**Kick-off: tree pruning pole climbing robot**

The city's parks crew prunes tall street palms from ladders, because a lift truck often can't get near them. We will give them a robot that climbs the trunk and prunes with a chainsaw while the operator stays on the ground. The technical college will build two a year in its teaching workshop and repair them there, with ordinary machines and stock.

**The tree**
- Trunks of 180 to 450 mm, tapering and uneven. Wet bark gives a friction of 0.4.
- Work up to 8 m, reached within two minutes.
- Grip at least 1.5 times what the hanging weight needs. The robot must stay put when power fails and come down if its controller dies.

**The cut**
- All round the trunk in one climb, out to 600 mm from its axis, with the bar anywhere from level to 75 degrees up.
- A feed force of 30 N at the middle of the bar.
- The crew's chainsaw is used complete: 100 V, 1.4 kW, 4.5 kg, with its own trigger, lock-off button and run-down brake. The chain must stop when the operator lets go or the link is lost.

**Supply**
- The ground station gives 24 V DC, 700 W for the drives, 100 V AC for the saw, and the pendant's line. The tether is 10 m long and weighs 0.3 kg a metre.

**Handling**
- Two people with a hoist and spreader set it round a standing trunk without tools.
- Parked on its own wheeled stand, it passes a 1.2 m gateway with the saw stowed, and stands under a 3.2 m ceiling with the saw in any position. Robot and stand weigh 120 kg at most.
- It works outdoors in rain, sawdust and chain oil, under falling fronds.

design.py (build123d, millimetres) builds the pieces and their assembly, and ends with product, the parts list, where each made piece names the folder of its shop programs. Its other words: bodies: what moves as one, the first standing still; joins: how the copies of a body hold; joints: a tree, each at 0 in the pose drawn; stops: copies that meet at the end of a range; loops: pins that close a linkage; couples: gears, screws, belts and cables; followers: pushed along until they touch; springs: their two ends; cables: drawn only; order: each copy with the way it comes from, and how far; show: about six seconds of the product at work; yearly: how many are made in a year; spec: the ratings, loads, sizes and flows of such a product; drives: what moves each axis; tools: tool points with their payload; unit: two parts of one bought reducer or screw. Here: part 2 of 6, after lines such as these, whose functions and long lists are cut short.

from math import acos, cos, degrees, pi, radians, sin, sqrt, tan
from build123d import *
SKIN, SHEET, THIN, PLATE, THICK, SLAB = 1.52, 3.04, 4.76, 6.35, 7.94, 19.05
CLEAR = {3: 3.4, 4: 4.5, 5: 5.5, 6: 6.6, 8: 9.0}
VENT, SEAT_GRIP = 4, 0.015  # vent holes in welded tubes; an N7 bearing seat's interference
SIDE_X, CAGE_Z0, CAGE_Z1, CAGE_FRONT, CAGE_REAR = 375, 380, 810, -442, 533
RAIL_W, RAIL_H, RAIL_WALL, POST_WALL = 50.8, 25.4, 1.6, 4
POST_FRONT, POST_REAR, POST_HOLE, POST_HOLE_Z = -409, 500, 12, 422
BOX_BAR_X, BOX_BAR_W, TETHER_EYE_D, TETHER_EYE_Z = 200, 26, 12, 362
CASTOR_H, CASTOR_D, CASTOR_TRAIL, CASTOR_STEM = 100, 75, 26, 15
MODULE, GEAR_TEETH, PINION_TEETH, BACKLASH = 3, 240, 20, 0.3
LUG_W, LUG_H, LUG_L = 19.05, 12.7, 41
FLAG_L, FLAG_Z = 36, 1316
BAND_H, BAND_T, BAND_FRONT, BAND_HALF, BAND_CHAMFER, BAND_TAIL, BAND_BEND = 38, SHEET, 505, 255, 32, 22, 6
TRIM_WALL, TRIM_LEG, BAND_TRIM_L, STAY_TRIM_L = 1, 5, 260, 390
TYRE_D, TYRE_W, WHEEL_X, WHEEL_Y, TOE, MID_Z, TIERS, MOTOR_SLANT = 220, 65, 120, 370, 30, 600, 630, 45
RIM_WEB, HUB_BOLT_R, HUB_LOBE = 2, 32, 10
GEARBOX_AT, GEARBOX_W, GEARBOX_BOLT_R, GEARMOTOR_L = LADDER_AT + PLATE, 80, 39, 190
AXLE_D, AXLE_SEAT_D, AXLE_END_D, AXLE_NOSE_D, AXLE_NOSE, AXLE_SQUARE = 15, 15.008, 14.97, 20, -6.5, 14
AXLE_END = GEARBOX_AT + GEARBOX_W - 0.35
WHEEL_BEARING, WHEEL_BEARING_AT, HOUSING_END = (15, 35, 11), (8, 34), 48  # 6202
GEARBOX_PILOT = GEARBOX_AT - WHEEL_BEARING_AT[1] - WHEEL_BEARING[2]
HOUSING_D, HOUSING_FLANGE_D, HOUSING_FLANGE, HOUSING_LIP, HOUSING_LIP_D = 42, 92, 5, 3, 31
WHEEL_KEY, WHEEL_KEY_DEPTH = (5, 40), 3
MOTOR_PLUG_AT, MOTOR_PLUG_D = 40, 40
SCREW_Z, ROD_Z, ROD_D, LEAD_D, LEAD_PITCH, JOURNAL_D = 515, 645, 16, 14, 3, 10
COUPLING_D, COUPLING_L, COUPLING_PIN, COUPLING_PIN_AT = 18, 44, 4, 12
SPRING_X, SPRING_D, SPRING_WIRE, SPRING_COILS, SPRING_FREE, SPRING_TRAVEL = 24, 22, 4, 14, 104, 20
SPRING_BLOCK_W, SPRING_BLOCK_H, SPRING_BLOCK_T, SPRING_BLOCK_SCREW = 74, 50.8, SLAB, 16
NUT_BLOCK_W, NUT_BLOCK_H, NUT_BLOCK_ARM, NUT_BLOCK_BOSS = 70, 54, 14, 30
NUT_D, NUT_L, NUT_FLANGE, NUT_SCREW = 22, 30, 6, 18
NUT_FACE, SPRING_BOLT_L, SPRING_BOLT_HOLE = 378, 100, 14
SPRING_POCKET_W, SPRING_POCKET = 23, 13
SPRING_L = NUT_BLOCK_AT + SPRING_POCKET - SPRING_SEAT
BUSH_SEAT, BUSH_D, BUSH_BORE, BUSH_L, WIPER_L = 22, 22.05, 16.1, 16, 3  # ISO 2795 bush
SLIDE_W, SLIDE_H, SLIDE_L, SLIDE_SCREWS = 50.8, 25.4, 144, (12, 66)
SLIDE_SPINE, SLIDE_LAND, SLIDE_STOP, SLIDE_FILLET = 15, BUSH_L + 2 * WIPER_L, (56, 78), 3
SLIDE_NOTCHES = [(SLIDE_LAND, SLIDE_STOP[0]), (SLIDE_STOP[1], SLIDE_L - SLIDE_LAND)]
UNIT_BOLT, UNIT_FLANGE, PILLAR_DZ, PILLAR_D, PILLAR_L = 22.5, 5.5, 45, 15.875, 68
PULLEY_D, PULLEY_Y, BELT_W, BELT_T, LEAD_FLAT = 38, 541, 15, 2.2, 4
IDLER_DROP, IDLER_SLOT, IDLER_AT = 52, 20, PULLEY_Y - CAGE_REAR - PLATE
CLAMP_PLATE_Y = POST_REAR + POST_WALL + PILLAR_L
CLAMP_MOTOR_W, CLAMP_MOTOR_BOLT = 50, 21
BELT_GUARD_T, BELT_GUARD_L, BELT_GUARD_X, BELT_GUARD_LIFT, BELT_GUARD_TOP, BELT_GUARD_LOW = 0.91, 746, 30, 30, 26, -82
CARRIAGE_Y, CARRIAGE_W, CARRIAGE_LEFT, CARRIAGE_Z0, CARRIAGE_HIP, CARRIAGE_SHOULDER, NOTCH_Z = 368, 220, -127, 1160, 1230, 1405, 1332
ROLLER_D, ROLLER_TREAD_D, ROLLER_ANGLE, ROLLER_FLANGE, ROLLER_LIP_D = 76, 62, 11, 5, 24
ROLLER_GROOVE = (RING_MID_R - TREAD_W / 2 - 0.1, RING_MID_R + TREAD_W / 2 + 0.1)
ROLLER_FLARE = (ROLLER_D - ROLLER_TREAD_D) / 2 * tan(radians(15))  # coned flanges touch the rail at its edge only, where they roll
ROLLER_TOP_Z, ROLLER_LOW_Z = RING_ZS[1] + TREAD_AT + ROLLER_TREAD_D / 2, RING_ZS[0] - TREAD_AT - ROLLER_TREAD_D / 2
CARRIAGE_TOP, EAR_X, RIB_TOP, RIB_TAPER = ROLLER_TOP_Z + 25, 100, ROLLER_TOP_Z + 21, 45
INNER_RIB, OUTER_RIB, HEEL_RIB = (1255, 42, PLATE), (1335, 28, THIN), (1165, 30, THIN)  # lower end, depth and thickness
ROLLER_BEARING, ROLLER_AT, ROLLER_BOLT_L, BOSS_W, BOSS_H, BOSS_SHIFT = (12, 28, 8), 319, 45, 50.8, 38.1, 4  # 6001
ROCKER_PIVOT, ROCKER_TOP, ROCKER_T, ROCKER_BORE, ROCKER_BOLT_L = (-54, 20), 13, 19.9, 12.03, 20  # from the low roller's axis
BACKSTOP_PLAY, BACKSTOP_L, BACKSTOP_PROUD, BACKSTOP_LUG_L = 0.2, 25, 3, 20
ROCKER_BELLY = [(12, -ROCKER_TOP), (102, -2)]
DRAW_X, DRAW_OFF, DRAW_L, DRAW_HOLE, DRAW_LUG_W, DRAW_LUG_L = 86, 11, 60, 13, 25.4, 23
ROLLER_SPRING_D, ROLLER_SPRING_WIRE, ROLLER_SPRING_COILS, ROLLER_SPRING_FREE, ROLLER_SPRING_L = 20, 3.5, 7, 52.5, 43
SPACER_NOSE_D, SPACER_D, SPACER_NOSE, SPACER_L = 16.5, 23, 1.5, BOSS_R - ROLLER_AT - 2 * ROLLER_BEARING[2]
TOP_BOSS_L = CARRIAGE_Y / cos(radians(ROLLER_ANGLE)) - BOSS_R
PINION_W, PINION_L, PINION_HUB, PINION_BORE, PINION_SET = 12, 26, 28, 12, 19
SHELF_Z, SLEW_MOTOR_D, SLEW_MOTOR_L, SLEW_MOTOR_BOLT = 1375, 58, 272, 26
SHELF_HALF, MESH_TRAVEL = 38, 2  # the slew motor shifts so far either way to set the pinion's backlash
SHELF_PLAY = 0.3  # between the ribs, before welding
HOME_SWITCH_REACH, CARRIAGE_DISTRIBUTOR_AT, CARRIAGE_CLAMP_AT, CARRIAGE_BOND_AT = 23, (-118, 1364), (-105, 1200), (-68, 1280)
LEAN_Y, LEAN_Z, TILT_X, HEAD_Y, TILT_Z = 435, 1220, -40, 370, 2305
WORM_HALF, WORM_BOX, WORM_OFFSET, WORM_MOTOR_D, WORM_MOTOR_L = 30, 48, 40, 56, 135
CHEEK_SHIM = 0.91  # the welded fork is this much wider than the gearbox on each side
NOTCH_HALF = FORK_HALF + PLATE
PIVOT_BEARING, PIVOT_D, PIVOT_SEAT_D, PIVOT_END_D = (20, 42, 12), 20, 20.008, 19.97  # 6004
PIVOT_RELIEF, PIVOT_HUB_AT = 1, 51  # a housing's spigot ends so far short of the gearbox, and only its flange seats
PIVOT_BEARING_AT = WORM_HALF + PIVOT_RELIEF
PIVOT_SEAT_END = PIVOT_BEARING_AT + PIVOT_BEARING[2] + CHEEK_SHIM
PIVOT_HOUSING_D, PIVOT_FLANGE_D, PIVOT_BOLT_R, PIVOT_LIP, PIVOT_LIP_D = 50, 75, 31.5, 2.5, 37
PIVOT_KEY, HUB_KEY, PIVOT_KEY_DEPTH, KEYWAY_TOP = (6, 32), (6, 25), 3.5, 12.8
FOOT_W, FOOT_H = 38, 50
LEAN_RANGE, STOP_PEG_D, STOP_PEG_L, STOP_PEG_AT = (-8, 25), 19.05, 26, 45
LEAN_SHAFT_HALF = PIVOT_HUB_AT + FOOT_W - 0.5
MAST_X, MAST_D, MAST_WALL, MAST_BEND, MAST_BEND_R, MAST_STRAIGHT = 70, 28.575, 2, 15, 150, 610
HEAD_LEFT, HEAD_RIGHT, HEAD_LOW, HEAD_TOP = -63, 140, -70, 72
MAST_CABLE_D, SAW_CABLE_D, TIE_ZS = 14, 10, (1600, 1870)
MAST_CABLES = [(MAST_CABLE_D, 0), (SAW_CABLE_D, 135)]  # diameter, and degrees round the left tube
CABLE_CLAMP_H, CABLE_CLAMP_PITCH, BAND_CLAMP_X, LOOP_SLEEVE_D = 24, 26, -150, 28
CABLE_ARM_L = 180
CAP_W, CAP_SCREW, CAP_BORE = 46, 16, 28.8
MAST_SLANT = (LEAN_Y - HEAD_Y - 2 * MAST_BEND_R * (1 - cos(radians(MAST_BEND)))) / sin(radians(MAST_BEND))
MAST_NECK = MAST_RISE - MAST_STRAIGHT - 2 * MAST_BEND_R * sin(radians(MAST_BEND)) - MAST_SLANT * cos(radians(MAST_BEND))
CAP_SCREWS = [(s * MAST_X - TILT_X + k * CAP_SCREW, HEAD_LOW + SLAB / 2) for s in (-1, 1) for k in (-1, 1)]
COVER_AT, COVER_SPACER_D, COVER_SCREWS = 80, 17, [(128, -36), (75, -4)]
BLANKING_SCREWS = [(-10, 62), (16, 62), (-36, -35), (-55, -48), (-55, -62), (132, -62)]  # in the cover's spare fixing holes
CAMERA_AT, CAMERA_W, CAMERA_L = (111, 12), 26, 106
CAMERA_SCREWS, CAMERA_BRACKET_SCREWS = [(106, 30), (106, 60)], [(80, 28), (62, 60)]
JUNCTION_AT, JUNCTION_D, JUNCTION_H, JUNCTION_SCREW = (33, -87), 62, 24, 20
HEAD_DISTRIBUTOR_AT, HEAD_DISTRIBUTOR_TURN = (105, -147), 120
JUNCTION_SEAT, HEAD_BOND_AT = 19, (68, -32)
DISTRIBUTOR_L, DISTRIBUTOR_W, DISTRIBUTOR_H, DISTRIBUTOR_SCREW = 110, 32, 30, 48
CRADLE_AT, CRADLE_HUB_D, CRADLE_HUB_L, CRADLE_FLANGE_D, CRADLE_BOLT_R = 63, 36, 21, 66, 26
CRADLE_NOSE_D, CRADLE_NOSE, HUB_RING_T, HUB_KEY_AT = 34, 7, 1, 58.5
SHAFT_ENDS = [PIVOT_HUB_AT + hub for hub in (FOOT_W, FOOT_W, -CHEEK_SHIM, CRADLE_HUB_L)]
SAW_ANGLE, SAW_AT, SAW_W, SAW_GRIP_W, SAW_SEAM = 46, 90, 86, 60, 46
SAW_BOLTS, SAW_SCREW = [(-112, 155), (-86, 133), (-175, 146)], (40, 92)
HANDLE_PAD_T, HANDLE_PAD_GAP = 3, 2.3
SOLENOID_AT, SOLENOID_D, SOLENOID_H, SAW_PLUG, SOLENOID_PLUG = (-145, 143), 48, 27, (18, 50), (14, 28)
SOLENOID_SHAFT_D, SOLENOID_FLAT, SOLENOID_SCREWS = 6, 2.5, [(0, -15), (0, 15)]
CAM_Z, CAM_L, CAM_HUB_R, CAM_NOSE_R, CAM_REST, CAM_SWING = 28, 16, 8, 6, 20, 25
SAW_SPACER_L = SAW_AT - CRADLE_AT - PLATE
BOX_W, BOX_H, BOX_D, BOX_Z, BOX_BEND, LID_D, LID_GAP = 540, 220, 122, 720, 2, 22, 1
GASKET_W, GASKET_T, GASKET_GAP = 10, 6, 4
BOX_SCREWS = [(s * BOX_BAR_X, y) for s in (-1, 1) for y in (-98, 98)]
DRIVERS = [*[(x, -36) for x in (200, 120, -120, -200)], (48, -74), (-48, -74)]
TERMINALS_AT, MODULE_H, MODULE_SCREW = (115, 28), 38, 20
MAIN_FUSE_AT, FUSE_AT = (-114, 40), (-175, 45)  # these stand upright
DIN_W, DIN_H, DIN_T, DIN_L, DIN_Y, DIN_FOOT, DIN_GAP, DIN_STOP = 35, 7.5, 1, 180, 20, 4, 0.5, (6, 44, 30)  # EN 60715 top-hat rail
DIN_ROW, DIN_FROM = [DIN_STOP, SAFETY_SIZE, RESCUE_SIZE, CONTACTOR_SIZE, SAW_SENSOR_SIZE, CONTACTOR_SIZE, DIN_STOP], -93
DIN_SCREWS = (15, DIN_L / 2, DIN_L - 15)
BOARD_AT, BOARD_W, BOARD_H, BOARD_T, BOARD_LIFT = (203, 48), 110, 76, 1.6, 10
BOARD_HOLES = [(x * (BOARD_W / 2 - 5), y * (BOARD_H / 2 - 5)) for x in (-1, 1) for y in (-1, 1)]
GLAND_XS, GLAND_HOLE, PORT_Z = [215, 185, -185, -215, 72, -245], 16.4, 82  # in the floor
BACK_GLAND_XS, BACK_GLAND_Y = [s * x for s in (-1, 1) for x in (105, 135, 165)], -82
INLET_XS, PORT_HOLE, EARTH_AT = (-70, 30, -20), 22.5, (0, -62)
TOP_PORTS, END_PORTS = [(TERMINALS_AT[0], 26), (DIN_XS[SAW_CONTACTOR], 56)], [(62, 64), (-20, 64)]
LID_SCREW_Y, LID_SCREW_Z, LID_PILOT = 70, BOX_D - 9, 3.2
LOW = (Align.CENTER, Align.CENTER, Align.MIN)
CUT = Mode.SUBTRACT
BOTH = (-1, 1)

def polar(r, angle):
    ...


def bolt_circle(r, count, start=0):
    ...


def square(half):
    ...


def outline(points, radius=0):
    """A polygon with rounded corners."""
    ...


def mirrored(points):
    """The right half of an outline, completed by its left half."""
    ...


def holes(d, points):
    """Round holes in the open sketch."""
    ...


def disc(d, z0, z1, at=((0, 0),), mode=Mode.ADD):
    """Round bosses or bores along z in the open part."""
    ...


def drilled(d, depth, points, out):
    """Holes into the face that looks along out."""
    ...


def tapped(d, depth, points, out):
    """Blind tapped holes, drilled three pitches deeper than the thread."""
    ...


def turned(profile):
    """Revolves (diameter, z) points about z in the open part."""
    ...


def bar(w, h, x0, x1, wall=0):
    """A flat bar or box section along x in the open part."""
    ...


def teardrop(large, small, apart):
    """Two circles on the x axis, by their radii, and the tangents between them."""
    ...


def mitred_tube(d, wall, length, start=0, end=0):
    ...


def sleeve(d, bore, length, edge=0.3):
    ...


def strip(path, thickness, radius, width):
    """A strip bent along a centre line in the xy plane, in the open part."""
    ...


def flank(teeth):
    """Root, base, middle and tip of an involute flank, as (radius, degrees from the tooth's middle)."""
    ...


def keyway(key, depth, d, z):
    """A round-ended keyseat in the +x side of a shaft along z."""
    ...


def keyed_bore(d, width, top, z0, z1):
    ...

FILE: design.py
def make_axle():
    with BuildPart() as p:
        disc(AXLE_NOSE_D, -RIM_WEB, WHEEL_BEARING_AT[0])
        disc(AXLE_SEAT_D, WHEEL_BEARING_AT[0], GEARBOX_AT - GEARBOX_PILOT)  # k5 seat for two 6202 bearings
        disc(AXLE_END_D, GEARBOX_AT - GEARBOX_PILOT, AXLE_END)
        chamfer(p.edges().sort_by(Axis.Z)[-1], 0.8)
        with Locations((0, 0, AXLE_NOSE)):
            Box(AXLE_SQUARE, AXLE_SQUARE, -RIM_WEB - AXLE_NOSE, align=LOW)  # drives the hub; one screw frees the wheel
        keyway((WHEEL_KEY[0], 2 * WHEEL_KEY[1]), WHEEL_KEY_DEPTH, AXLE_D, AXLE_END)
        tapped(5, 12, [(0, 0, AXLE_END)], (0, 0, 1))
        tapped(6, 13, [(0, 0, AXLE_NOSE)], (0, 0, -1))
    return p.part


def make_wheel_hub():
    with BuildPart() as p:
        with BuildSketch():
            add(outline(bolt_circle(HUB_BOLT_R + 2 * HUB_LOBE, 3), HUB_LOBE))
            Rectangle(AXLE_SQUARE + 0.2, AXLE_SQUARE + 0.2, mode=CUT)
            holes(CLEAR[8], bolt_circle(HUB_BOLT_R, 3))
        extrude(amount=THIN)
    return p.part


# ---------------------------------------------------------------- clamp
def make_nut_block():
    rise = ROD_Z - SCREW_Z
    with BuildPart() as p:
        with BuildSketch() as face:
            RectangleRounded(NUT_BLOCK_W, NUT_BLOCK_H, 6)
            Rectangle(NUT_BLOCK_ARM, rise, align=(Align.CENTER, Align.MIN))
            with Locations((0, rise)):
                Circle(NUT_BLOCK_BOSS / 2)
            fillet([v for v in face.vertices() if abs(abs(v.X) - NUT_BLOCK_ARM / 2) < 0.01], 8)
            holes(NUT_D, [(0, 0)])
            holes(BUSH_SEAT, [(0, rise)])
            holes(SPRING_BOLT_HOLE, [(k * SPRING_X, 0) for k in BOTH])
            holes(5, [(0, k * NUT_SCREW) for k in BOTH])
        extrude(amount=SLAB)
        with BuildSketch():
            with Locations(*[(k * NUT_BLOCK_W / 2, 0) for k in BOTH]):
                SlotCenterToCenter(NUT_BLOCK_W - 2 * SPRING_X, SPRING_POCKET_W)
        extrude(amount=SPRING_POCKET, mode=CUT)
    return p.part


def make_spring_block():
    with BuildPart() as p:
        Box(SPRING_BLOCK_W, SPRING_BLOCK_H, SPRING_BLOCK_T)
        Hole(COUPLING_D / 2 + 1)
        disc(10, -SLAB, SLAB, [(k * SPRING_X, 0) for k in BOTH], CUT)
        tapped(8, 15, [(-SPRING_BLOCK_W / 2, k * SPRING_BLOCK_SCREW, 0) for k in BOTH], (-1, 0, 0))
    return p.part


def make_slide_block():
    """It reaches round the nut block's eye, so that its two bushes stand far apart; its middle land ends the springs' travel."""
    spine = SLIDE_SPINE - SPRING_BLOCK_W / 2
    with BuildPart() as p:
        with Locations(((SLIDE_W - SPRING_BLOCK_W) / 2, 0)):
            Box(SLIDE_W, SLIDE_H, SLIDE_L, align=LOW)
        disc(BUSH_SEAT, 0, SLIDE_L, mode=CUT)
        for z0, z1 in SLIDE_NOTCHES:
            extrude(Plane.XZ * outline([(spine, z0), (SLIDE_W, z0), (SLIDE_W, z1), (spine, z1)], SLIDE_FILLET), SLIDE_H, both=True, mode=CUT)
        tapped(8, 15, [(-SPRING_BLOCK_W / 2, 0, z) for z in SLIDE_SCREWS], (-1, 0, 0))
    return p.part


def make_clamp_spring():
    return sleeve(SPRING_D, SPRING_D - 2 * SPRING_WIRE, SPRING_L, 0)


def cross_holes(*zs):
    drilled(COUPLING_PIN, COUPLING_D, [(0, COUPLING_D / 2, z) for z in zs], (0, 1, 0))


def make_screw_coupling():  # joins a right- and a left-handed screw once each has been run through its own nut
    with BuildPart() as p:
        add(sleeve(COUPLING_D, JOURNAL_D + 0.03, COUPLING_L))
        cross_holes(*[COUPLING_L / 2 + k * COUPLING_PIN_AT for k in BOTH])
    return p.part


def belt_guard_path():
    """x: back from the box bars; y: up from the lead screws."""
    back = BELT_GUARD_LIFT + BELT_GUARD_T / 2
    return [(back, BELT_GUARD_LOW), (back, BELT_GUARD_TOP), (1, BELT_GUARD_TOP)]


def belt_guard_holes():
    return [(d, (BELT_GUARD_LIFT, 0, x - BELT_GUARD_X)) for d, x in ((CLEAR[5], -BOX_BAR_X), (CLEAR[5], BOX_BAR_X), (JOURNAL_D + 4, SIDE_X))]


def belt_guard_corners():
    """What is cut off below the belt's two slopes, as (y, z)."""
    return [[(BELT_GUARD_LOW, BOX_BAR_X - BELT_GUARD_X + s * 20), (BELT_GUARD_LOW, s * BELT_GUARD_L / 2), (-30, s * BELT_GUARD_L / 2)] for s in BOTH]


def make_belt_guard():
    with BuildPart() as p:
        strip(belt_guard_path(), BELT_GUARD_T, BOX_BEND, BELT_GUARD_L)
        for corner in belt_guard_corners():
            extrude(Plane.YZ * outline(corner), 2 * BELT_GUARD_LIFT, mode=CUT)
        for d, mouth in belt_guard_holes():
            drilled(d, BELT_GUARD_T, [mouth], (-1, 0, 0))
    return p.part


def make_motor_pillar():
    with BuildPart() as p:
        Cylinder(PILLAR_D / 2, PILLAR_L, align=LOW)
        tapped(6, 15, [(0, 0, 0)], (0, 0, -1))
        tapped(6, 15, [(0, 0, PILLAR_L)], (0, 0, 1))
    return p.part


def make_clamp_motor_plate():
    with BuildPart() as p:
        with BuildSketch():
            RectangleRounded(60, 2 * PILLAR_DZ + 22, 8)
            holes(LEAD_D + 2, [(0, 0)])
            holes(CLEAR[5], square(CLAMP_MOTOR_BOLT))
            holes(CLEAR[6], [(0, k * PILLAR_DZ) for k in BOTH])
        extrude(amount=THIN)
    return p.part


# ---------------------------------------------------------------- carriage
def make_carriage_plate():
    half = CARRIAGE_W / 2
    ears = mirrored([(EAR_X, CARRIAGE_SHOULDER + 25), (EAR_X, CARRIAGE_TOP), (NOTCH_HALF, CARRIAGE_TOP), (NOTCH_HALF, NOTCH_Z)])
    high, low = CARRIAGE_DISTRIBUTOR_AT[1] - DISTRIBUTOR_L / 2 - 2, CARRIAGE_CLAMP_AT[1] + 12
    bay = [(CARRIAGE_LEFT, high), (-90, high), (-90, low), (CARRIAGE_LEFT, low)]  # finger room round the control cable's plug
    corners = [(72, CARRIAGE_Z0), (half, CARRIAGE_HIP), (half, CARRIAGE_SHOULDER), *ears,
               (CARRIAGE_LEFT, CARRIAGE_SHOULDER + 20), *bay, (CARRIAGE_LEFT, low - 24), (-EAR_X, low - 24), (-72, CARRIAGE_Z0)]
    with BuildPart() as p:
        with BuildSketch():
            add(outline([(x, z - LEAN_Z) for x, z in corners], 4))
            holes(8, [(0, FLAG_Z - LEAN_Z)])  # M8x1 proximity switch
            holes(4, [(CARRIAGE_DISTRIBUTOR_AT[0], CARRIAGE_DISTRIBUTOR_AT[1] + k * DISTRIBUTOR_SCREW - LEAN_Z) for k in BOTH])
            for d, (x, z) in ((CLEAR[6], CARRIAGE_CLAMP_AT), (5, CARRIAGE_BOND_AT)):
                holes(d, [(x, z - LEAN_Z)])
            holes(10, [(ROCKER_PIVOT[0], ROLLER_LOW_Z + ROCKER_PIVOT[1] - LEAN_Z)])
        extrude(amount=PLATE)
    return p.part


def carriage_rib(low, depth, thickness):
    """Two ribs make a channel of each ear that carries a top roller; the inner one laps its cheek. x runs down from the rib's top."""
    length = RIB_TOP - low
    with BuildPart() as p:
        extrude(outline([(0, 0), (length, 0), (length, 4), (length - RIB_TAPER, depth), (20, depth), (0, depth / 2)]), thickness)
    return p.part


def make_inner_rib():
    return carriage_rib(*INNER_RIB)


def make_outer_rib():
    return carriage_rib(*OUTER_RIB)


def make_heel_rib():  # backs the plate behind the rocker's heel
    _, depth, thickness = HEEL_RIB
    with BuildPart() as p:
        extrude(outline([(5, 0), (depth + 4, 0), (depth + 4, 4), (4, depth), (0, depth), (0, 5)]), thickness)
    return p.part


def pivot_holes():
    holes(PIVOT_HOUSING_D + 0.3, [(0, 0)])
    holes(CLEAR[5], bolt_circle(PIVOT_BOLT_R, 4, 45))


def make_carriage_cheek():
    with BuildPart() as p:
        with BuildSketch() as face:
            back = LEAN_Y - CARRIAGE_Y - PLATE
            add(outline([(CARRIAGE_Z0 - LEAN_Z, back), (-48, -38), (44, -68), (NOTCH_Z - LEAN_Z - 2, back)]))
            fillet(face.vertices().sort_by(Axis.Y)[:2], 20)
            pivot_holes()
        extrude(amount=PLATE)
    return p.part


def make_cheek_shim():  # pushed in by its tab, once the gearbox is in the fork
    with BuildPart() as p:
        with BuildSketch():
            add(teardrop(PIVOT_FLANGE_D / 2, 8, WORM_BOX + 10), rotation=-90)
            pivot_holes()
        extrude(amount=CHEEK_SHIM)
    return p.part


def make_stop_peg():
    return mitred_tube(STOP_PEG_D, 0, STOP_PEG_L)


def make_cable_arm():  # carries the slew loop outside the guards, and clear of the carriage's lower edge
    with BuildPart() as p:
        Cylinder(PILLAR_D / 2, CABLE_ARM_L, align=LOW)
        tapped(6, 15, [(0, 0, 0)], (0, 0, -1))
        tapped(5, 15, [(0, 0, CABLE_ARM_L)], (0, 0, 1))
    return p.part


def make_motor_shelf():
    """Lies between the inner ribs; its slots point at the ring's axis."""
    with BuildPart() as p:
        with BuildSketch():
            RectangleRounded(2 * NOTCH_HALF - SHELF_PLAY, 2 * SHELF_HALF, 3)
            with Locations((0, SHELF_HALF - MESH_TRAVEL)):
                SlotCenterToCenter(2 * SHELF_HALF, 32.4, rotation=90, mode=CUT)
            with Locations(*square(SLEW_MOTOR_BOLT)):
                SlotCenterToCenter(2 * MESH_TRAVEL, CLEAR[6], rotation=90, mode=CUT)
        extrude(amount=PLATE)
    return p.part


def make_nut_bar():  # takes two of the slew motor's screws under the shelf
    with BuildPart() as p:
        with BuildSketch():
            SlotCenterToCenter(2 * SLEW_MOTOR_BOLT, 13, rotation=90)
            holes(5, [(0, k * SLEW_MOTOR_BOLT) for k in BOTH])
        extrude(amount=PLATE)
    return p.part


def make_top_roller_boss():  # reaches from rib to rib
    with BuildPart() as p:
        with Locations((0, -BOSS_SHIFT)):
            Box(2 * TOP_BOSS_L, BOSS_W, BOSS_H, align=(Align.MIN, Align.CENTER, Align.CENTER))
        split(bisect_by=Plane((TOP_BOSS_L, 0, 0), z_dir=(*polar(1, -ROLLER_ANGLE), 0)), keep=Keep.BOTTOM)
        drilled(12, 2 * TOP_BOSS_L, [(0, 0, 0)], (-1, 0, 0))
    return p.part


def make_roller_rocker():  # presses the low roller up against its rail; its heel lies on the carriage plate
    with BuildPart() as p:
        with BuildSketch():
            add(outline([(-67, -34), (-54, -34), (-34, -ROCKER_TOP), *ROCKER_BELLY, (ROCKER_BELLY[1][0], ROCKER_TOP), (-28, ROCKER_TOP), (-44, 33), (-67, 33)], 7))
            holes(12, [(0, 0)])
            holes(ROCKER_BORE, [ROCKER_PIVOT])
        extrude(amount=ROCKER_T)
        drilled(10, 2 * ROCKER_TOP, [(DRAW_X, ROCKER_TOP, DRAW_OFF)], (0, 1, 0))
    return p.part


def make_spring_lug():
    with BuildPart() as p:
        bar(DRAW_LUG_W, LUG_H, 0, DRAW_LUG_L)
        disc(DRAW_HOLE, -LUG_H, LUG_H, [(DRAW_OFF, 0)], CUT)
    return p.part


def make_backstop_lug():  # its screw is locked a feeler's thickness under the rocker, so that the low roller cannot give way
    with BuildPart() as p:
        bar(DRAW_LUG_W, LUG_H, 0, BACKSTOP_LUG_L)
        disc(8, -LUG_H, LUG_H, [(DRAW_OFF, 0)], CUT)
    return p.part


def make_roller_spring():
    return sleeve(ROLLER_SPRING_D, ROLLER_SPRING_D - 2 * ROLLER_SPRING_WIRE, ROLLER_SPRING_L, 0)


def make_track_roller():
    inner, outer = (r - ROLLER_AT for r in ROLLER_GROOVE)
    with BuildPart() as p:
        turned([(ROLLER_LIP_D, inner - ROLLER_FLANGE), (ROLLER_D, inner - ROLLER_FLANGE), (ROLLER_D, inner - ROLLER_FLARE), (ROLLER_TREAD_D, inner),
                (ROLLER_TREAD_D, outer), (ROLLER_D, outer + ROLLER_FLARE), (ROLLER_D, outer + ROLLER_FLANGE), (ROLLER_LIP_D, outer + ROLLER_FLANGE)])
        disc(ROLLER_BEARING[1] - SEAT_GRIP, inner - ROLLER_FLANGE, 2 * ROLLER_BEARING[2], mode=CUT)  # seat for two 6001 bearings
        chamfer(p.edges().group_by(Axis.Z)[0], 0.8)
    return p.part


def make_roller_spacer():
    with BuildPart() as p:
        disc(SPACER_NOSE_D, 0, SPACER_NOSE)
        disc(SPACER_D, SPACER_NOSE, SPACER_L)
        disc(ROLLER_BEARING[0] + 0.2, 0, SPACER_L, mode=CUT)
    return p.part


def pinion_blank():
    with BuildPart() as p:
        disc(MODULE * (PINION_TEETH + 2), 0, PINION_W)
        disc(PINION_HUB, PINION_W, PINION_L)
        chamfer(p.edges().group_by(Axis.Z)[-1], 0.5)
        disc(PINION_BORE, 0, PINION_L, mode=CUT)
    return p.part


def make_pinion():
    step, side = 360 / PINION_TEETH, flank(PINION_TEETH)
    with BuildPart() as p:
        add(pinion_blank())
        with BuildSketch(mode=Mode.PRIVATE) as gap:
            near, far = [polar(r, a) for r, a in side], [polar(r, step - a) for r, a in side]
            with BuildLine():
                Polyline(near[1], near[0], far[0], far[1])
                ThreePointArc(*far[1:])
                Polyline(far[3], polar(side[3][0] + MODULE, step / 2), near[3])
                ThreePointArc(*near[1:])
            make_face()
        with BuildSketch():
            with PolarLocations(0, PINION_TEETH):
                add(gap.sketch)
        extrude(amount=PINION_W, mode=CUT)
        drilled(5, PINION_HUB / 2, [(-PINION_HUB / 2, 0, PINION_SET)], (-1, 0, 0))
    return p.part


# ---------------------------------------------------------------- pivots, mast and head
def make_pivot_housing():
    seat = PIVOT_BEARING_AT + PIVOT_BEARING[2]
    with BuildPart() as p:
        disc(PIVOT_HOUSING_D, PIVOT_BEARING_AT, seat + PIVOT_LIP)
        disc(PIVOT_FLANGE_D, WORM_HALF + PLATE, WORM_HALF + PLATE + HOUSING_FLANGE)
        disc(PIVOT_LIP_D, 0, seat + PIVOT_LIP, mode=CUT)
        disc(PIVOT_BEARING[1] - SEAT_GRIP, 0, seat, mode=CUT)  # seat for a 6004 bearing
        chamfer(p.edges().group_by(Axis.Z)[0], 0.5)
        disc(CLEAR[5], 0, seat, bolt_circle(PIVOT_BOLT_R, 4, 45), CUT)
    return p.part


def make_pivot_spacer():
    return sleeve(26, PIVOT_D + 0.2, PIVOT_HUB_AT - PIVOT_SEAT_END)


LEAN_KEYS = [(PIVOT_KEY, z) for z in (0, -MAST_X, MAST_X)]
TILT_KEYS = [(PIVOT_KEY, 0), ((HUB_KEY[0], HUB_KEY[1] + HUB_KEY[0] + 1), HUB_KEY_AT + 0.5)]  # the hub's seat runs out at the shaft's end


def pivot_shaft(z0, z1, keys):
    with BuildPart() as p:
        disc(PIVOT_END_D, z0, z1)
        chamfer(p.edges().filter_by(GeomType.CIRCLE), 0.8)
        disc(PIVOT_SEAT_D, -PIVOT_SEAT_END, PIVOT_SEAT_END)  # k5 seat for two 6004 bearings
        for key, z in keys:
            keyway(key, PIVOT_KEY_DEPTH, PIVOT_D, z)
        tapped(6, 15, [(0, 0, z0)], (0, 0, -1))
        tapped(6, 15, [(0, 0, z1)], (0, 0, 1))
    return p.part


def make_lean_shaft():
    return pivot_shaft(-LEAN_SHAFT_HALF, LEAN_SHAFT_HALF, LEAN_KEYS)


def make_tilt_shaft():
    return pivot_shaft(0.5 - SHAFT_ENDS[2], SHAFT_ENDS[3] - 0.5, TILT_KEYS)


def make_mast_foot():
    with BuildPart() as p:
        with BuildSketch():
            Circle(FOOT_W / 2)
            Rectangle(FOOT_H, FOOT_W, align=(Align.MIN, Align.CENTER))
        extrude(amount=FOOT_W)
        keyed_bore(PIVOT_D, PIVOT_KEY[0], KEYWAY_TOP, 0, FOOT_W)
    return p.part


def make_mast_tube():
    with BuildPart() as p:
        with BuildLine():
            lower = Line((0, 0), (MAST_STRAIGHT, 0))
            knee = JernArc(lower @ 1, lower % 1, MAST_BEND_R, MAST_BEND)
            slant = PolarLine(knee @ 1, MAST_SLANT, MAST_BEND)
            neck = JernArc(slant @ 1, slant % 1, MAST_BEND_R, -MAST_BEND)
            PolarLine(neck @ 1, MAST_NECK, 0)
        with BuildSketch(Plane.YZ):
            Circle(MAST_D / 2)
            Circle(MAST_D / 2 - MAST_WALL, mode=CUT)
        sweep()
    return p.part


def make_mast_cap():
    with BuildPart() as p:
        with BuildSketch():
            RectangleRounded(CAP_W, 2 * WORM_HALF, 2)
            holes(CAP_BORE, [(0, 0)])
        extrude(amount=SLAB)
        for s in BOTH:
            tapped(5, 12, [(k * CAP_SCREW, s * WORM_HALF, SLAB / 2) for k in BOTH], (0, s, 0))
    return p.part


def head_outline():
    return outline([(-56, HEAD_LOW), (HEAD_RIGHT, HEAD_LOW), (HEAD_RIGHT, -20), (70, 50), (-56, 50)], 5)


def make_head_rear_plate():
    with BuildPart() as p:
        with BuildSketch():
            add(head_outline())
            x, y = HEAD_DISTRIBUTOR_AT
            add(outline([(x - 17, y - 25), (x + 17, y - 25), (x + 17, HEAD_LOW + 10), (x - 17, HEAD_LOW + 10)], 5))  # tab for the distributor
            pivot_holes()
            holes(CLEAR[5], CAP_SCREWS)
            holes(4, [(x + u, y + v) for u, v in bolt_circle(JUNCTION_SCREW, 2, -HEAD_DISTRIBUTOR_TURN)])
            holes(60, [(78, -15)])
        extrude(amount=PLATE)
    return p.part


def junction_screws():
    return [(JUNCTION_AT[0] + k * JUNCTION_SCREW, JUNCTION_AT[1]) for k in BOTH]


def make_head_front_plate():
    with BuildPart() as p:
        with BuildSketch():
            add(head_outline())
            with Locations(JUNCTION_AT):
                Circle(JUNCTION_D / 2 - 1)
            pivot_holes()
            holes(CLEAR[5], CAP_SCREWS)
            holes(5, [*COVER_SCREWS, HEAD_BOND_AT])
            holes(4, junction_screws())
        extrude(amount=PLATE)
    return p.part


def make_head_cover():
    x, y = CAMERA_AT[0] - CAMERA_W / 2 - 2, CAMERA_AT[1] - 32
    with BuildPart() as p:
        with BuildSketch():
            add(outline([(HEAD_LEFT, HEAD_LOW), (HEAD_RIGHT, HEAD_LOW), (HEAD_RIGHT, y), (x, y), (x, HEAD_TOP), (-32, HEAD_TOP), (-32, -25), (HEAD_LEFT, -45)], 3))
            holes(CLEAR[5], COVER_SCREWS)
            holes(4, CAMERA_BRACKET_SCREWS + BLANKING_SCREWS)
        extrude(amount=THIN)
    return p.part


def make_cover_spacer():
    return sleeve(COVER_SPACER_D, CLEAR[5], COVER_AT - WORM_HALF - PLATE)


def make_camera_bracket():
    with BuildPart() as p:
        with BuildSketch():
            add(outline([(38, 69), (78, 14), (113, 14), (113, 69)], 3))
            holes(CLEAR[4], CAMERA_SCREWS + CAMERA_BRACKET_SCREWS)
        extrude(amount=SHEET)
    return p.part


def make_cradle_hub():
    with BuildPart() as p:
        disc(CRADLE_FLANGE_D, 0, CRADLE_AT - PIVOT_HUB_AT)
        disc(CRADLE_HUB_D, 0, CRADLE_HUB_L)
        disc(CRADLE_NOSE_D, -CRADLE_NOSE, 0)
        chamfer(p.edges().sort_by(Axis.Z)[-1], 0.8)
        keyed_bore(PIVOT_D, HUB_KEY[0], KEYWAY_TOP, -CRADLE_NOSE, CRADLE_HUB_L)
        disc(6, 0, CRADLE_HUB_L, bolt_circle(CRADLE_BOLT_R, 4, 45), CUT)
    return p.part


def make_saw_cradle():
    """A lattice from the tilt hub to the saw's rear handle and body. Its two horns meet a cover spacer when the bar is level or upright."""
    reach, drop = COVER_SCREWS[1]
    horn = [(20, 0), (reach + 8, 0), (reach + 8, 10), (20, 38)]
    with BuildPart() as p:
        with BuildSketch():
            add(outline([(28, -34), (56, 112), (-112, 174), (-190, 156), (-190, 112), (-85, 25), (-28, -34)], 12))
            with Locations((38, 102)):
                Circle(23)
            add(outline([(u, drop + COVER_SPACER_D / 2 + v) for u, v in horn], 3))
            add(outline([(drop - COVER_SPACER_D / 2 - v, -u) for u, v in horn], 3))
            for window in ([(-158, 113), (-88, 52), (-76, 113)], [(-70, 36), (-42, 12), (-16, 42), (-55, 110)], [(4, 42), (26, 40), (28, 80), (-40, 120)]):
                add(outline(window, 6), mode=CUT)
            holes(CRADLE_HUB_D + 0.3, [(0, 0)])
            holes(CLEAR[6], [*SAW_BOLTS, SAW_SCREW, *bolt_circle(CRADLE_BOLT_R, 4, 45)])
        extrude(amount=PLATE)
    return p.part


def make_saw_spacer():
    return sleeve(18, CLEAR[6], SAW_SPACER_L)


def make_handle_spacer():
    """Sets the plates' distance, so that the rubber pad is squeezed by a quarter."""
    return sleeve(18, CLEAR[6], SAW_GRIP_W - SHEET + HANDLE_PAD_GAP)


def handle_outline():
    """The tongue lies over the saw's lock-off button, which the pad holds in; the trigger stays free."""
    return outline([(-62, 184), (-66, 108), (-118, 108), (-194, 130), (-190, 168), (-162, 176), (-150, 232), (-118, 226), (-128, 178)], 6)


def solenoid_screws():
    return [(SOLENOID_AT[0] + x, SOLENOID_AT[1] + y) for x, y in SOLENOID_SCREWS]


def make_handle_plate():
    with BuildPart() as p:
        with BuildSketch():
            add(handle_outline())
            holes(CLEAR[6], SAW_BOLTS)
            holes(SOLENOID_SHAFT_D + 2, [SOLENOID_AT])
            holes(CLEAR[4], solenoid_screws())
        extrude(amount=SHEET)
    return p.part


def make_handle_pad():
    with BuildPart() as p:
        with BuildSketch():
            add(handle_outline())
            holes(19, SAW_BOLTS)
            with Locations(SOLENOID_AT):
                SlotOverall(42, 12, rotation=90, mode=CUT)
        extrude(amount=HANDLE_PAD_T)
    return p.part


def make_trigger_cam():
    with BuildPart() as p:
        extrude(teardrop(CAM_HUB_R, CAM_NOSE_R, CAM_L), THICK)
        disc(SOLENOID_SHAFT_D, 0, THICK, mode=CUT)
        drilled(4, CAM_HUB_R, [(-CAM_HUB_R, 0, THICK / 2)], (-1, 0, 0))
    return p.part


# ---------------------------------------------------------------- control box
TRAY_CORNER = SKIN + BOX_BEND + 0.5
LID_W, LID_H = (size + 2 * (SKIN + LID_GAP) for size in (BOX_W, BOX_H))


def tray(w, h, depth):
    """A sheet with four sides folded up and relieved corners, in the open part."""
    for plane, span, length in ((Plane.XZ, w, h), (Plane.YZ, h, w)):
        with BuildSketch(plane) as section:
            with BuildLine():
                FilletPolyline(*mirrored([((span - SKIN) / 2, depth), ((span - SKIN) / 2, SKIN / 2)]), radius=BOX_BEND + SKIN / 2)
            trace(line_width=SKIN)
        extrude(section.sketch, length / 2 - TRAY_CORNER, both=True)


def module_screws():
    return [*[(DIN_FROM + x, DIN_Y) for x in DIN_SCREWS], *[(x + k * MODULE_SCREW, y) for x, y in (*DRIVERS, TERMINALS_AT) for k in BOTH],
            *[(x, y + k * MODULE_SCREW) for x, y in (MAIN_FUSE_AT, FUSE_AT) for k in BOTH]]

def board_screws():
    return [(BOARD_AT[0] + x, BOARD_AT[1] + y) for x, y in BOARD_HOLES]


def box_path():
    """Roof, back and floor are one channel: x up, y from its back, z across."""
    return mirrored([((BOX_H - SKIN) / 2, BOX_D), ((BOX_H - SKIN) / 2, SKIN / 2)])


def box_holes():
    """Diameter, mouths and the way they face."""
    back = ((CLEAR[5], [*BOX_SCREWS, EARTH_AT]), (CLEAR[4], module_screws()), (CLEAR[3], board_screws()), (GLAND_HOLE, [(x, BACK_GLAND_Y) for x in BACK_GLAND_XS]))
    walls = ((GLAND_HOLE, -1, PORT_Z, GLAND_XS), (PORT_HOLE, -1, PORT_Z, INLET_XS), *[(PORT_HOLE, 1, z, [x]) for x, z in TOP_PORTS])
    return [*[(d, [(y, 0, x) for x, y in spots], (0, -1, 0)) for d, spots in back], *[(d, [(s * BOX_H / 2, z, x) for x in xs], (s, 0, 0)) for d, s, z, xs in walls]]


def make_control_box():
    with BuildPart() as p:
        strip(box_path(), SKIN, BOX_BEND, BOX_W)
        for d, mouths, out in box_holes():
            drilled(d, SKIN, mouths, out)
    return p.part


def make_box_end():
    """Welded all round into the channel; one takes the stop button and the saw's key switch, the other two breathers."""
    with BuildPart() as p:
        with BuildSketch() as face:
            add(outline(mirrored([(BOX_H / 2 - SKIN, SKIN), (BOX_H / 2 - SKIN, BOX_D)])))
            fillet(face.vertices().group_by(Axis.Y)[0], BOX_BEND)
            holes(PORT_HOLE, END_PORTS)
            holes(LID_PILOT, [(k * LID_SCREW_Y, LID_SCREW_Z) for k in BOTH])
        extrude(amount=SKIN)
    return p.part


LID_AT, LID_EARTH_AT = BOX_D + GASKET_GAP + SKIN, (-160, 75)


def make_box_lid():
    with BuildPart() as p:
        tray(LID_W, LID_H, LID_D)
        disc(CLEAR[5], 0, SKIN, [LID_EARTH_AT], CUT)
        for s in BOTH:
            drilled(CLEAR[4], SKIN, [(s * LID_W / 2, k * LID_SCREW_Y, LID_AT - LID_SCREW_Z) for k in BOTH], (s, 0, 0))
    return p.part


def make_lid_gasket():  # closed-cell; the box's rim squeezes it by a third
    with BuildPart() as p:
        with BuildSketch():
            Rectangle(LID_W - 2 * SKIN, LID_H - 2 * SKIN)
            RectangleRounded(LID_W - 2 * (SKIN + GASKET_W), LID_H - 2 * (SKIN + GASKET_W), 4, mode=CUT)
        extrude(amount=GASKET_T)
    return p.part


def make_controller_board():
    with BuildPart() as p:
        with BuildSketch():
            Rectangle(BOARD_W, BOARD_H)
            holes(3.2, BOARD_HOLES)
        extrude(amount=BOARD_T)
    return p.part


# ---------------------------------------------------------------- standard parts
def hexagon(flats, z0, z1, mode=Mode.ADD):
    with BuildSketch(Plane.XY.offset(z0)) as face:
        RegularPolygon(flats / 2, 6, major_radius=False)
    extrude(face.sketch, z1 - z0, mode=mode)


def make_cap_screw(d, length):  # ISO 4762
    head, key = {3: (5.5, 2.5), 4: (7, 3), 5: (8.5, 4), 6: (10, 5), 8: (13, 6)}[d]
    with BuildPart() as p:
        disc(d, -length, 0)
        disc(head, 0, d)
        hexagon(key, 0.45 * d, d, CUT)
    return p.part


def make_button_screw(d, length):  # ISO 7380
    head, high = 1.9 * d, 0.55 * d
    with BuildPart() as p:
        turned([(0, -length), (d, -length), (d, 0), (head, 0), (0.9 * head, 0.4 * high), (0.45 * head, high), (0, high)])
        hexagon(0.6 * d, 0.4 * high, high, CUT)
    return p.part


def make_roller_bolt():  # DIN 7984 M12
    with BuildPart() as p:
        disc(12, -ROLLER_BOLT_L, 0)
        disc(18, 0, 7)
        hexagon(8, 2, 7, CUT)
    return p.part


def make_lid_screw():  # pan-head tapping screw 4.2 x 9.5
    with BuildPart() as p:
        turned([(0, -9.5), (0.8, -9.5), (4.2, -6.1), (4.2, 0), (8, 0), (8, 2), (5.2, 3.5), (0, 3.5)])
        with Locations((0, 0, 3.5)):
            Box(4, 1, 4, mode=CUT)
            Box(1, 4, 4, mode=CUT)
    return p.part


def make_lock_nut(d):  # ISO 7040
    flats, body, high = {5: (8, 4.7, 6.2), 6: (10, 5.2, 7), 8: (13, 6.8, 9.2)}[d]
    with BuildPart() as p:
        hexagon(flats, 0, body)
        disc(0.9 * flats, body, high)
        disc(d, 0, high, mode=CUT)
    return p.part


def make_set_screw(d, length):  # ISO 4026
    with BuildPart() as p:
        disc(d, -length, 0)
        hexagon(d / 2, -2, 0, CUT)
    return p.part


def make_shoulder_screw(length):  # ISO 7379, 12 shoulder, M10
    with BuildPart() as p:
        disc(18, 0, 9)
        disc(11.98, -length, 0)
        disc(10, -length - 16, -length)
        hexagon(6, 4, 9, CUT)
    return p.part


def make_inner_ring(bore, d, width):
    return sleeve(bore + 0.32 * (d - bore), bore, width, 0)


def make_outer_ring(bore, d, width):
    inside, shield = bore + 0.32 * (d - bore) + 0.1, d - 0.3 * (d - bore)
    with BuildPart() as p:
        turned([(d, 0), (d, width), (shield, width), (shield, width - 0.3), (inside, width - 0.3), (inside, 0.3), (shield, 0.3), (shield, 0)])
    return p.part


def make_shim_ring(t):  # DIN 988
    return sleeve(28, PIVOT_D + 0.1, t, 0)


def make_guide_bush():
    return sleeve(BUSH_D, BUSH_BORE, BUSH_L, 0.5)


def make_rod_wiper():  # its lip is drawn as the rod spreads it
    with BuildPart() as p:
        turned([(ROD_D + 2, 0), (BUSH_D, 0), (BUSH_D, WIPER_L), (ROD_D + 3, WIPER_L), (ROD_D + 2.5, WIPER_L / 2), (ROD_D + 1, WIPER_L), (ROD_D, WIPER_L)])
    return p.part


def make_key(width, length):  # DIN 6885 A
    with BuildPart() as p:
        with BuildSketch(Plane.YZ):
            SlotOverall(length, width, rotation=90)
        extrude(amount=width)
    return p.part


def make_square_key(width, length):  # DIN 6885 B
    with BuildPart() as p:
        Box(width, width, length, align=(Align.MIN, Align.CENTER, Align.CENTER))
    return p.part


def make_spring_pin(d, length):  # ISO 8752, as its hole closes it
    with BuildPart() as p:
        Cylinder(d / 2 + 0.02, length)
        chamfer(p.edges().filter_by(GeomType.CIRCLE), 0.4)
        Hole(0.3 * d)
    return p.part


def make_lock_pin(d, grip):
    """A ball-lock pin: two balls stand out behind the work until its button is pressed."""
    shank, tip = d - 0.05, -grip - d
    with BuildPart() as p:
        turned([(0, tip), (shank - 2, tip), (shank, tip + 1), (shank, 0), (d + 5, 0), (d + 5, 4), (d + 2, 6), (d + 2, 14), (d + 12, 17), (d + 12, 20),
                (d - 2, 20), (d - 2, 24), (0, 24)])
        with Locations(*[Plane((0, k * (d / 2 - 1), -grip - 1.2), z_dir=(0, k, 0)) for k in BOTH]):
            Cone(2, 0.6, 1.7, align=LOW)
    return p.part


def make_clamp_collar(bore, d, width):
    with BuildPart() as p:
        add(sleeve(d, bore, width, 0.5))
        Box(d, 1.5, width, align=(Align.MIN, Align.CENTER, Align.MIN), mode=CUT)
        with Locations(Plane(((bore + d) / 4, 0, width / 2), z_dir=(0, 1, 0))):
            Cylinder(2, 4)
        drilled(6.5, d / 2, [((bore + d) / 4, d / 2 + 6, width / 2)], (0, 1, 0))
    return p.part


def make_guard_spacer():
    with BuildPart() as p:
        hexagon(8, 0, BELT_GUARD_LIFT)
        disc(5, -8, 0)
        disc(5, BELT_GUARD_LIFT - 10, BELT_GUARD_LIFT, mode=CUT)
    return p.part


def make_board_spacer():
    with BuildPart() as p:
        hexagon(5.5, 0, BOARD_LIFT)
        disc(3, 0, BOARD_LIFT, mode=CUT)
    return p.part


def make_tube_cap(d, wall):  # its soft ribs are drawn as the tube squeezes them
    rib = d - 2 * wall + 0.06
    with BuildPart() as p:
        turned([(0, 0), (rib - 5, 0), (rib - 5, -12), *[corner for z in (-12, -8, -4) for corner in ((rib - 2, z), (rib, z + 2), (rib, z + 3), (rib - 2, z + 3))],
                (rib - 2, 0), (d, 0), (d - 2, 2), (0, 2)])
    return p.part


def make_edge_trim(length):  # on the sheet edges that the slew's cables pass over; z points away from the edge
    r = BAND_T / 2 + TRIM_WALL
    with BuildPart() as p:
        with BuildSketch(Plane.YZ):
            Circle(r)
            Rectangle(2 * r, TRIM_LEG, align=(Align.CENTER, Align.MAX))
            Rectangle(BAND_T, TRIM_LEG, align=(Align.CENTER, Align.MAX), mode=CUT)
        extrude(amount=length / 2, both=True)
    return p.part


def make_cable_tie():
    with BuildPart() as p:
        for grow, mode in ((1.2, Mode.ADD), (0, CUT)):
            with BuildSketch() as loop:
                for d, angle in MAST_CABLES:
                    add(teardrop(MAST_D / 2 + grow, d / 2 + 0.3 + grow, (MAST_D + d) / 2), rotation=angle)
            extrude(loop.sketch, 4.8, mode=mode)
        with Locations((MAST_D / 2 + MAST_CABLE_D + 4, 0, 2.4)):
            Box(6, 7, 7)
    return p.part


def make_cable_clamp():
    with BuildPart() as p:
        Box(CABLE_CLAMP_PITCH + 20, 18, CABLE_CLAMP_H, align=LOW)
        fillet(p.edges().filter_by(Axis.Y).group_by(Axis.Z)[-1], 4)
        for k, (d, _) in zip(BOTH, MAST_CABLES):
            drilled(d, 18, [(k * CABLE_CLAMP_PITCH / 2, 9, CABLE_CLAMP_H / 2)], (0, 1, 0))
        disc(CLEAR[5], 0, CABLE_CLAMP_H, mode=CUT)
    return p.part


def make_gland(thread, bore):
    with BuildPart() as p:
        turned([(0, -8), (thread, -8), (thread, 5.5), (thread + 5, 5.5), (thread + 5, 19), (thread - 1, 25), (0, 25)])
        hexagon(thread + 3, 0, 3.5)
        disc(bore, -8, 25, mode=CUT)
    return p.part


def make_nut(d, flats, high):
    with BuildPart() as p:
        hexagon(flats, 0, high)
        disc(d, 0, high, mode=CUT)
    return p.part


def make_earth_lug():
    with BuildPart() as p:
        disc(10, 0, 1)
        Box(8, 5, 1, align=(Align.MIN, Align.CENTER, Align.MIN))
        with Locations((12, 0, 0)):
            Box(8, 6, 5, align=LOW)
        disc(5.3, 0, 1, mode=CUT)
    return p.part


# ---------------------------------------------------------------- bought units
CASTOR_AXLE = (CASTOR_TRAIL, 0, CASTOR_D / 2 - CASTOR_H)


def make_castor_fork():
    x, _, z = CASTOR_AXLE
    with BuildPart() as p:
        disc(10, 0, CASTOR_STEM)
        turned([(0, 0), (34, 0), (46, -6), (46, -18), (0, -18)])
        for y in (-12.5, 15):
            extrude(Plane.XZ.offset(-y) * outline([(-17, -14), (17, -14), (x + 11, z - 9), (x - 10, z - 9)], 4), 2.5)
        extrude(Plane.XZ * outline([(20, -18), (50, -18), (66, -26), (67, -23), (51, -15), (20, -15)]), 11, both=True)  # brake pedal
        with Locations(CASTOR_AXLE):
            Cylinder(4, 36, rotation=(90, 0, 0))
    return p.part


def make_castor_wheel():
    with BuildPart() as p:
        Cylinder(CASTOR_D / 2, 24.6)
        fillet(p.edges().filter_by(GeomType.CIRCLE), 7)
        Hole(4.05)
    return p.part


def make_tyre():  # 2.50-4, ribbed
    r, w = TYRE_D / 2, TYRE_W / 2
    with BuildPart() as p:
        with BuildSketch(Plane.XZ):
            with BuildLine():
                Polyline((62, -25), (54, -25), (51, -22), (51, 22), (54, 25), (62, 25))
                for k in BOTH:
                    ThreePointArc((62, 25 * k), (80, w * k), (r - 11, 24 * k))
                ThreePointArc((r - 11, -24), (r, 0), (r - 11, 24))
            make_face()
            holes(48, [(79, 0)])
            holes(3.6, [(r - drop, k * z) for drop, z in ((0.5, 5), (3.8, 15)) for k in BOTH])
        revolve(axis=Axis.Z)
    return p.part


def make_rim():  # 4 inch split rim with three weld nuts
    half = [(AXLE_NOSE_D + 0.2, RIM_WEB), (86, RIM_WEB), (98, 9), (98, 23), (106, 27), (124, 27), (124, 25), (108, 25), (102, 22), (102, 8)]
    with BuildPart() as p:
        turned([*half, (89, 0), *[(d, -z) for d, z in half[::-1]]])
        disc(14, RIM_WEB, 9, bolt_circle(HUB_BOLT_R, 3))
        disc(8, -RIM_WEB, 9, bolt_circle(HUB_BOLT_R, 3), CUT)
        disc(9, -6, 6, bolt_circle(35, 3, 60))
        disc(6, -22, 0, [polar(41, 85)])
    return p.part


def fan_grille():
    """Two rings of windows between eight spokes."""
    with BuildSketch() as windows:
        for r, mode in ((31, Mode.ADD), (22, CUT), (19, Mode.ADD), (9, CUT)):
            Circle(r, mode=mode)
        with PolarLocations(20, 8):
            Rectangle(30, 4, mode=CUT)
    return windows.sketch


def make_wheel_motor():
    half = GEARBOX_W / 2
    with BuildPart() as p:
        with BuildSketch():
            with Locations((15, 0)):
                RectangleRounded(GEARBOX_W + 30, GEARBOX_W, 10)
        extrude(amount=GEARBOX_W)
        for x0, x1, size, corner in ((70, 84, GEARBOX_W, 5), (84, 155, GEARBOX_W - 5, 14), (155, GEARMOTOR_L, GEARBOX_W - 2, 15)):
            with BuildSketch(Plane.YZ.offset(x0)) as section:
                with Locations((0, half)):
                    Rectangle(size, size)
                chamfer(section.vertices(), corner)
            extrude(amount=x1 - x0)
        with BuildSketch(Plane.YZ.offset(GEARMOTOR_L)):
            with Locations((0, half)):
                add(fan_grille())
        extrude(amount=-3, mode=CUT)
        with BuildSketch(Plane.XY.offset(half - 1)):  # the gearbox's seam
            with Locations((15, 0)):
                RectangleRounded(GEARBOX_W + 30, GEARBOX_W, 10)
            with Locations((25, 0)):
                RectangleRounded(GEARBOX_W + 48, GEARBOX_W - 2, 9, mode=CUT)
        extrude(amount=1, mode=CUT)
        with BuildSketch(Plane.XZ):  # raised name plate and terminal cover, on both flanks
            with Locations((22, 20)):
                RectangleRounded(56, 28, 2)
            with Locations((118, 26)):
                RectangleRounded(58, 18, 5)
        extrude(amount=half + 1, both=True)
        with Locations(*[Plane((84, y, half + z), z_dir=(1, 0, 0)) for y, z in square(33.5)]):  # heads of the motor's screws
            Cylinder(3.5, 4, align=LOW)
        disc(WHEEL_BEARING[1] - 0.03, 0.1 - GEARBOX_PILOT, 0)  # pilot: centres the gearbox in the bearings' bore
        disc(25.1, 0, GEARBOX_W, mode=CUT)
        disc(HOUSING_LIP_D, -GEARBOX_PILOT, 1, mode=CUT)
        disc(56.4, 29.9, 50.1, mode=CUT)
        disc(6, 0, 12, bolt_circle(GEARBOX_BOLT_R, 4, 45), CUT)
    return p.part


def make_wheel_motor_output():
    with BuildPart() as p:
        disc(21, -GEARBOX_PILOT, 1)
        disc(25, 0.5, GEARBOX_W + 0.5)
        disc(56, 30, 50)
        keyed_bore(AXLE_D, WHEEL_KEY[0], 9.8, -GEARBOX_PILOT, GEARBOX_W + 1)
    return p.part


def make_motor_plug():
    with BuildPart() as p:
        with Locations((0, 0, MOTOR_PLUG_D / 2 + 2)):
            Cylinder(MOTOR_PLUG_D / 2, 50, rotation=(0, 90, 0))
        fillet(p.edges().filter_by(GeomType.CIRCLE), 3)
        Box(18, 20, 8, align=LOW)
        disc(5, 0, 10, mode=CUT)
    return p.part


def make_guide_rod():  # hardened hollow shaft, 16 g6; two collars hold it at the rear post, and it floats in the others
    with BuildPart() as p:
        disc(ROD_D - 0.02, POST_FRONT - 12, POST_REAR + 19)
        chamfer(p.edges().filter_by(GeomType.CIRCLE), 1)
        Hole(5)
    return p.part


def d_bore(z0, z1):
    with BuildSketch(Plane.XY.offset(z0)) as face:
        Circle(JOURNAL_D / 2 + 0.01)
        with Locations((0, LEAD_FLAT + 0.01)):
            Rectangle(JOURNAL_D, JOURNAL_D, align=(Align.CENTER, Align.MIN), mode=CUT)
    extrude(face.sketch, z1 - z0, mode=CUT)


def make_lead_screw():  # Tr14x3, right-handed; drawn plain
    with BuildPart() as p:
        disc(JOURNAL_D, 2, CLAMP_PLATE_Y + 40)
        chamfer(p.edges().filter_by(GeomType.CIRCLE), 0.5)
        disc(LEAD_D, COUPLING_L / 2, POST_REAR + POST_WALL + 1)
        with Locations((0, LEAD_FLAT + 2, PULLEY_Y - 4)):
            Box(JOURNAL_D, 4, 100, align=LOW, mode=CUT)
        cross_holes(COUPLING_PIN_AT)
    return p.part


def make_front_lead_screw():  # Tr14x3, left-handed; its shoulder stands 4 off the bearing for the welded cage's scatter; drawn plain
    with BuildPart() as p:
        disc(JOURNAL_D, POST_FRONT - 24, -2)
        chamfer(p.edges().filter_by(GeomType.CIRCLE), 0.5)
        disc(LEAD_D, POST_FRONT - POST_WALL + 3, -COUPLING_L / 2)
        cross_holes(-COUPLING_PIN_AT)
    return p.part


def make_lead_nut():
    with BuildPart() as p:
        with BuildSketch():
            SlotOverall(2 * NUT_SCREW + 12, NUT_D + 2, rotation=90)
            holes(CLEAR[5], [(0, k * NUT_SCREW) for k in BOTH])
        extrude(amount=NUT_FLANGE)
        disc(NUT_D - 0.05, NUT_FLANGE - NUT_L, 0)
        disc(LEAD_D + 0.1, -NUT_L, NUT_L, mode=CUT)
    return p.part


def make_flange_unit():  # KFL000: 60 x 36, holes of 7 at 45
    with BuildPart() as p:
        with BuildSketch():
            Circle(18)
            SlotCenterToCenter(2 * UNIT_BOLT, 15, rotation=90)
            add(outline(mirrored([(6.6, -26), (15.9, -8.4), (15.9, 8.4), (6.6, 26)])))
            holes(7, [(0, k * UNIT_BOLT) for k in BOTH])
        extrude(amount=UNIT_FLANGE)
        disc(32, 0, 11.5)
        disc(16.1, 0, 11.5, mode=CUT)
        disc(22.1, 3.95, 10.05, mode=CUT)
    return p.part


def make_flange_unit_ring():
    with BuildPart() as p:
        disc(16, 1, 16)
        disc(22, 4, 10)
        disc(JOURNAL_D, 0, 16, mode=CUT)
    return p.part


def make_pulley():  # 5M, 25 teeth
    with BuildPart() as p:
        disc(PULLEY_D, 0, BELT_W + 3)
        for z in (0, BELT_W + 2):
            disc(PULLEY_D + 5, z, z + 1)
        disc(20, 0, BELT_W + 11)
        d_bore(0, BELT_W + 11)
        drilled(4, 10, [(0, 10, BELT_W + 7)], (0, 1, 0))
    return p.part


def make_belt():  # drawn without its teeth
    with BuildPart() as p:
        for r, mode in ((PULLEY_D / 2 + BELT_T, Mode.ADD), (PULLEY_D / 2, CUT)):
            with BuildSketch():
                add(outline([(-SIDE_X, 0), (SIDE_X, 0), (BOX_BAR_X, IDLER_DROP)]))
                offset(amount=r)
            extrude(amount=BELT_W, mode=mode)
    return p.part


def make_idler_stud():
    end = IDLER_AT + BELT_W + 3.1
    with BuildPart() as p:
        turned([(0, -16), (8, -16), (8, 0), (20, 0), (20, IDLER_AT - 0.1), (12, IDLER_AT - 0.1), (12, end), (20, end), (20, end + 3), (0, end + 3)])
        hexagon(6, end - 3, end + 3, CUT)
    return p.part
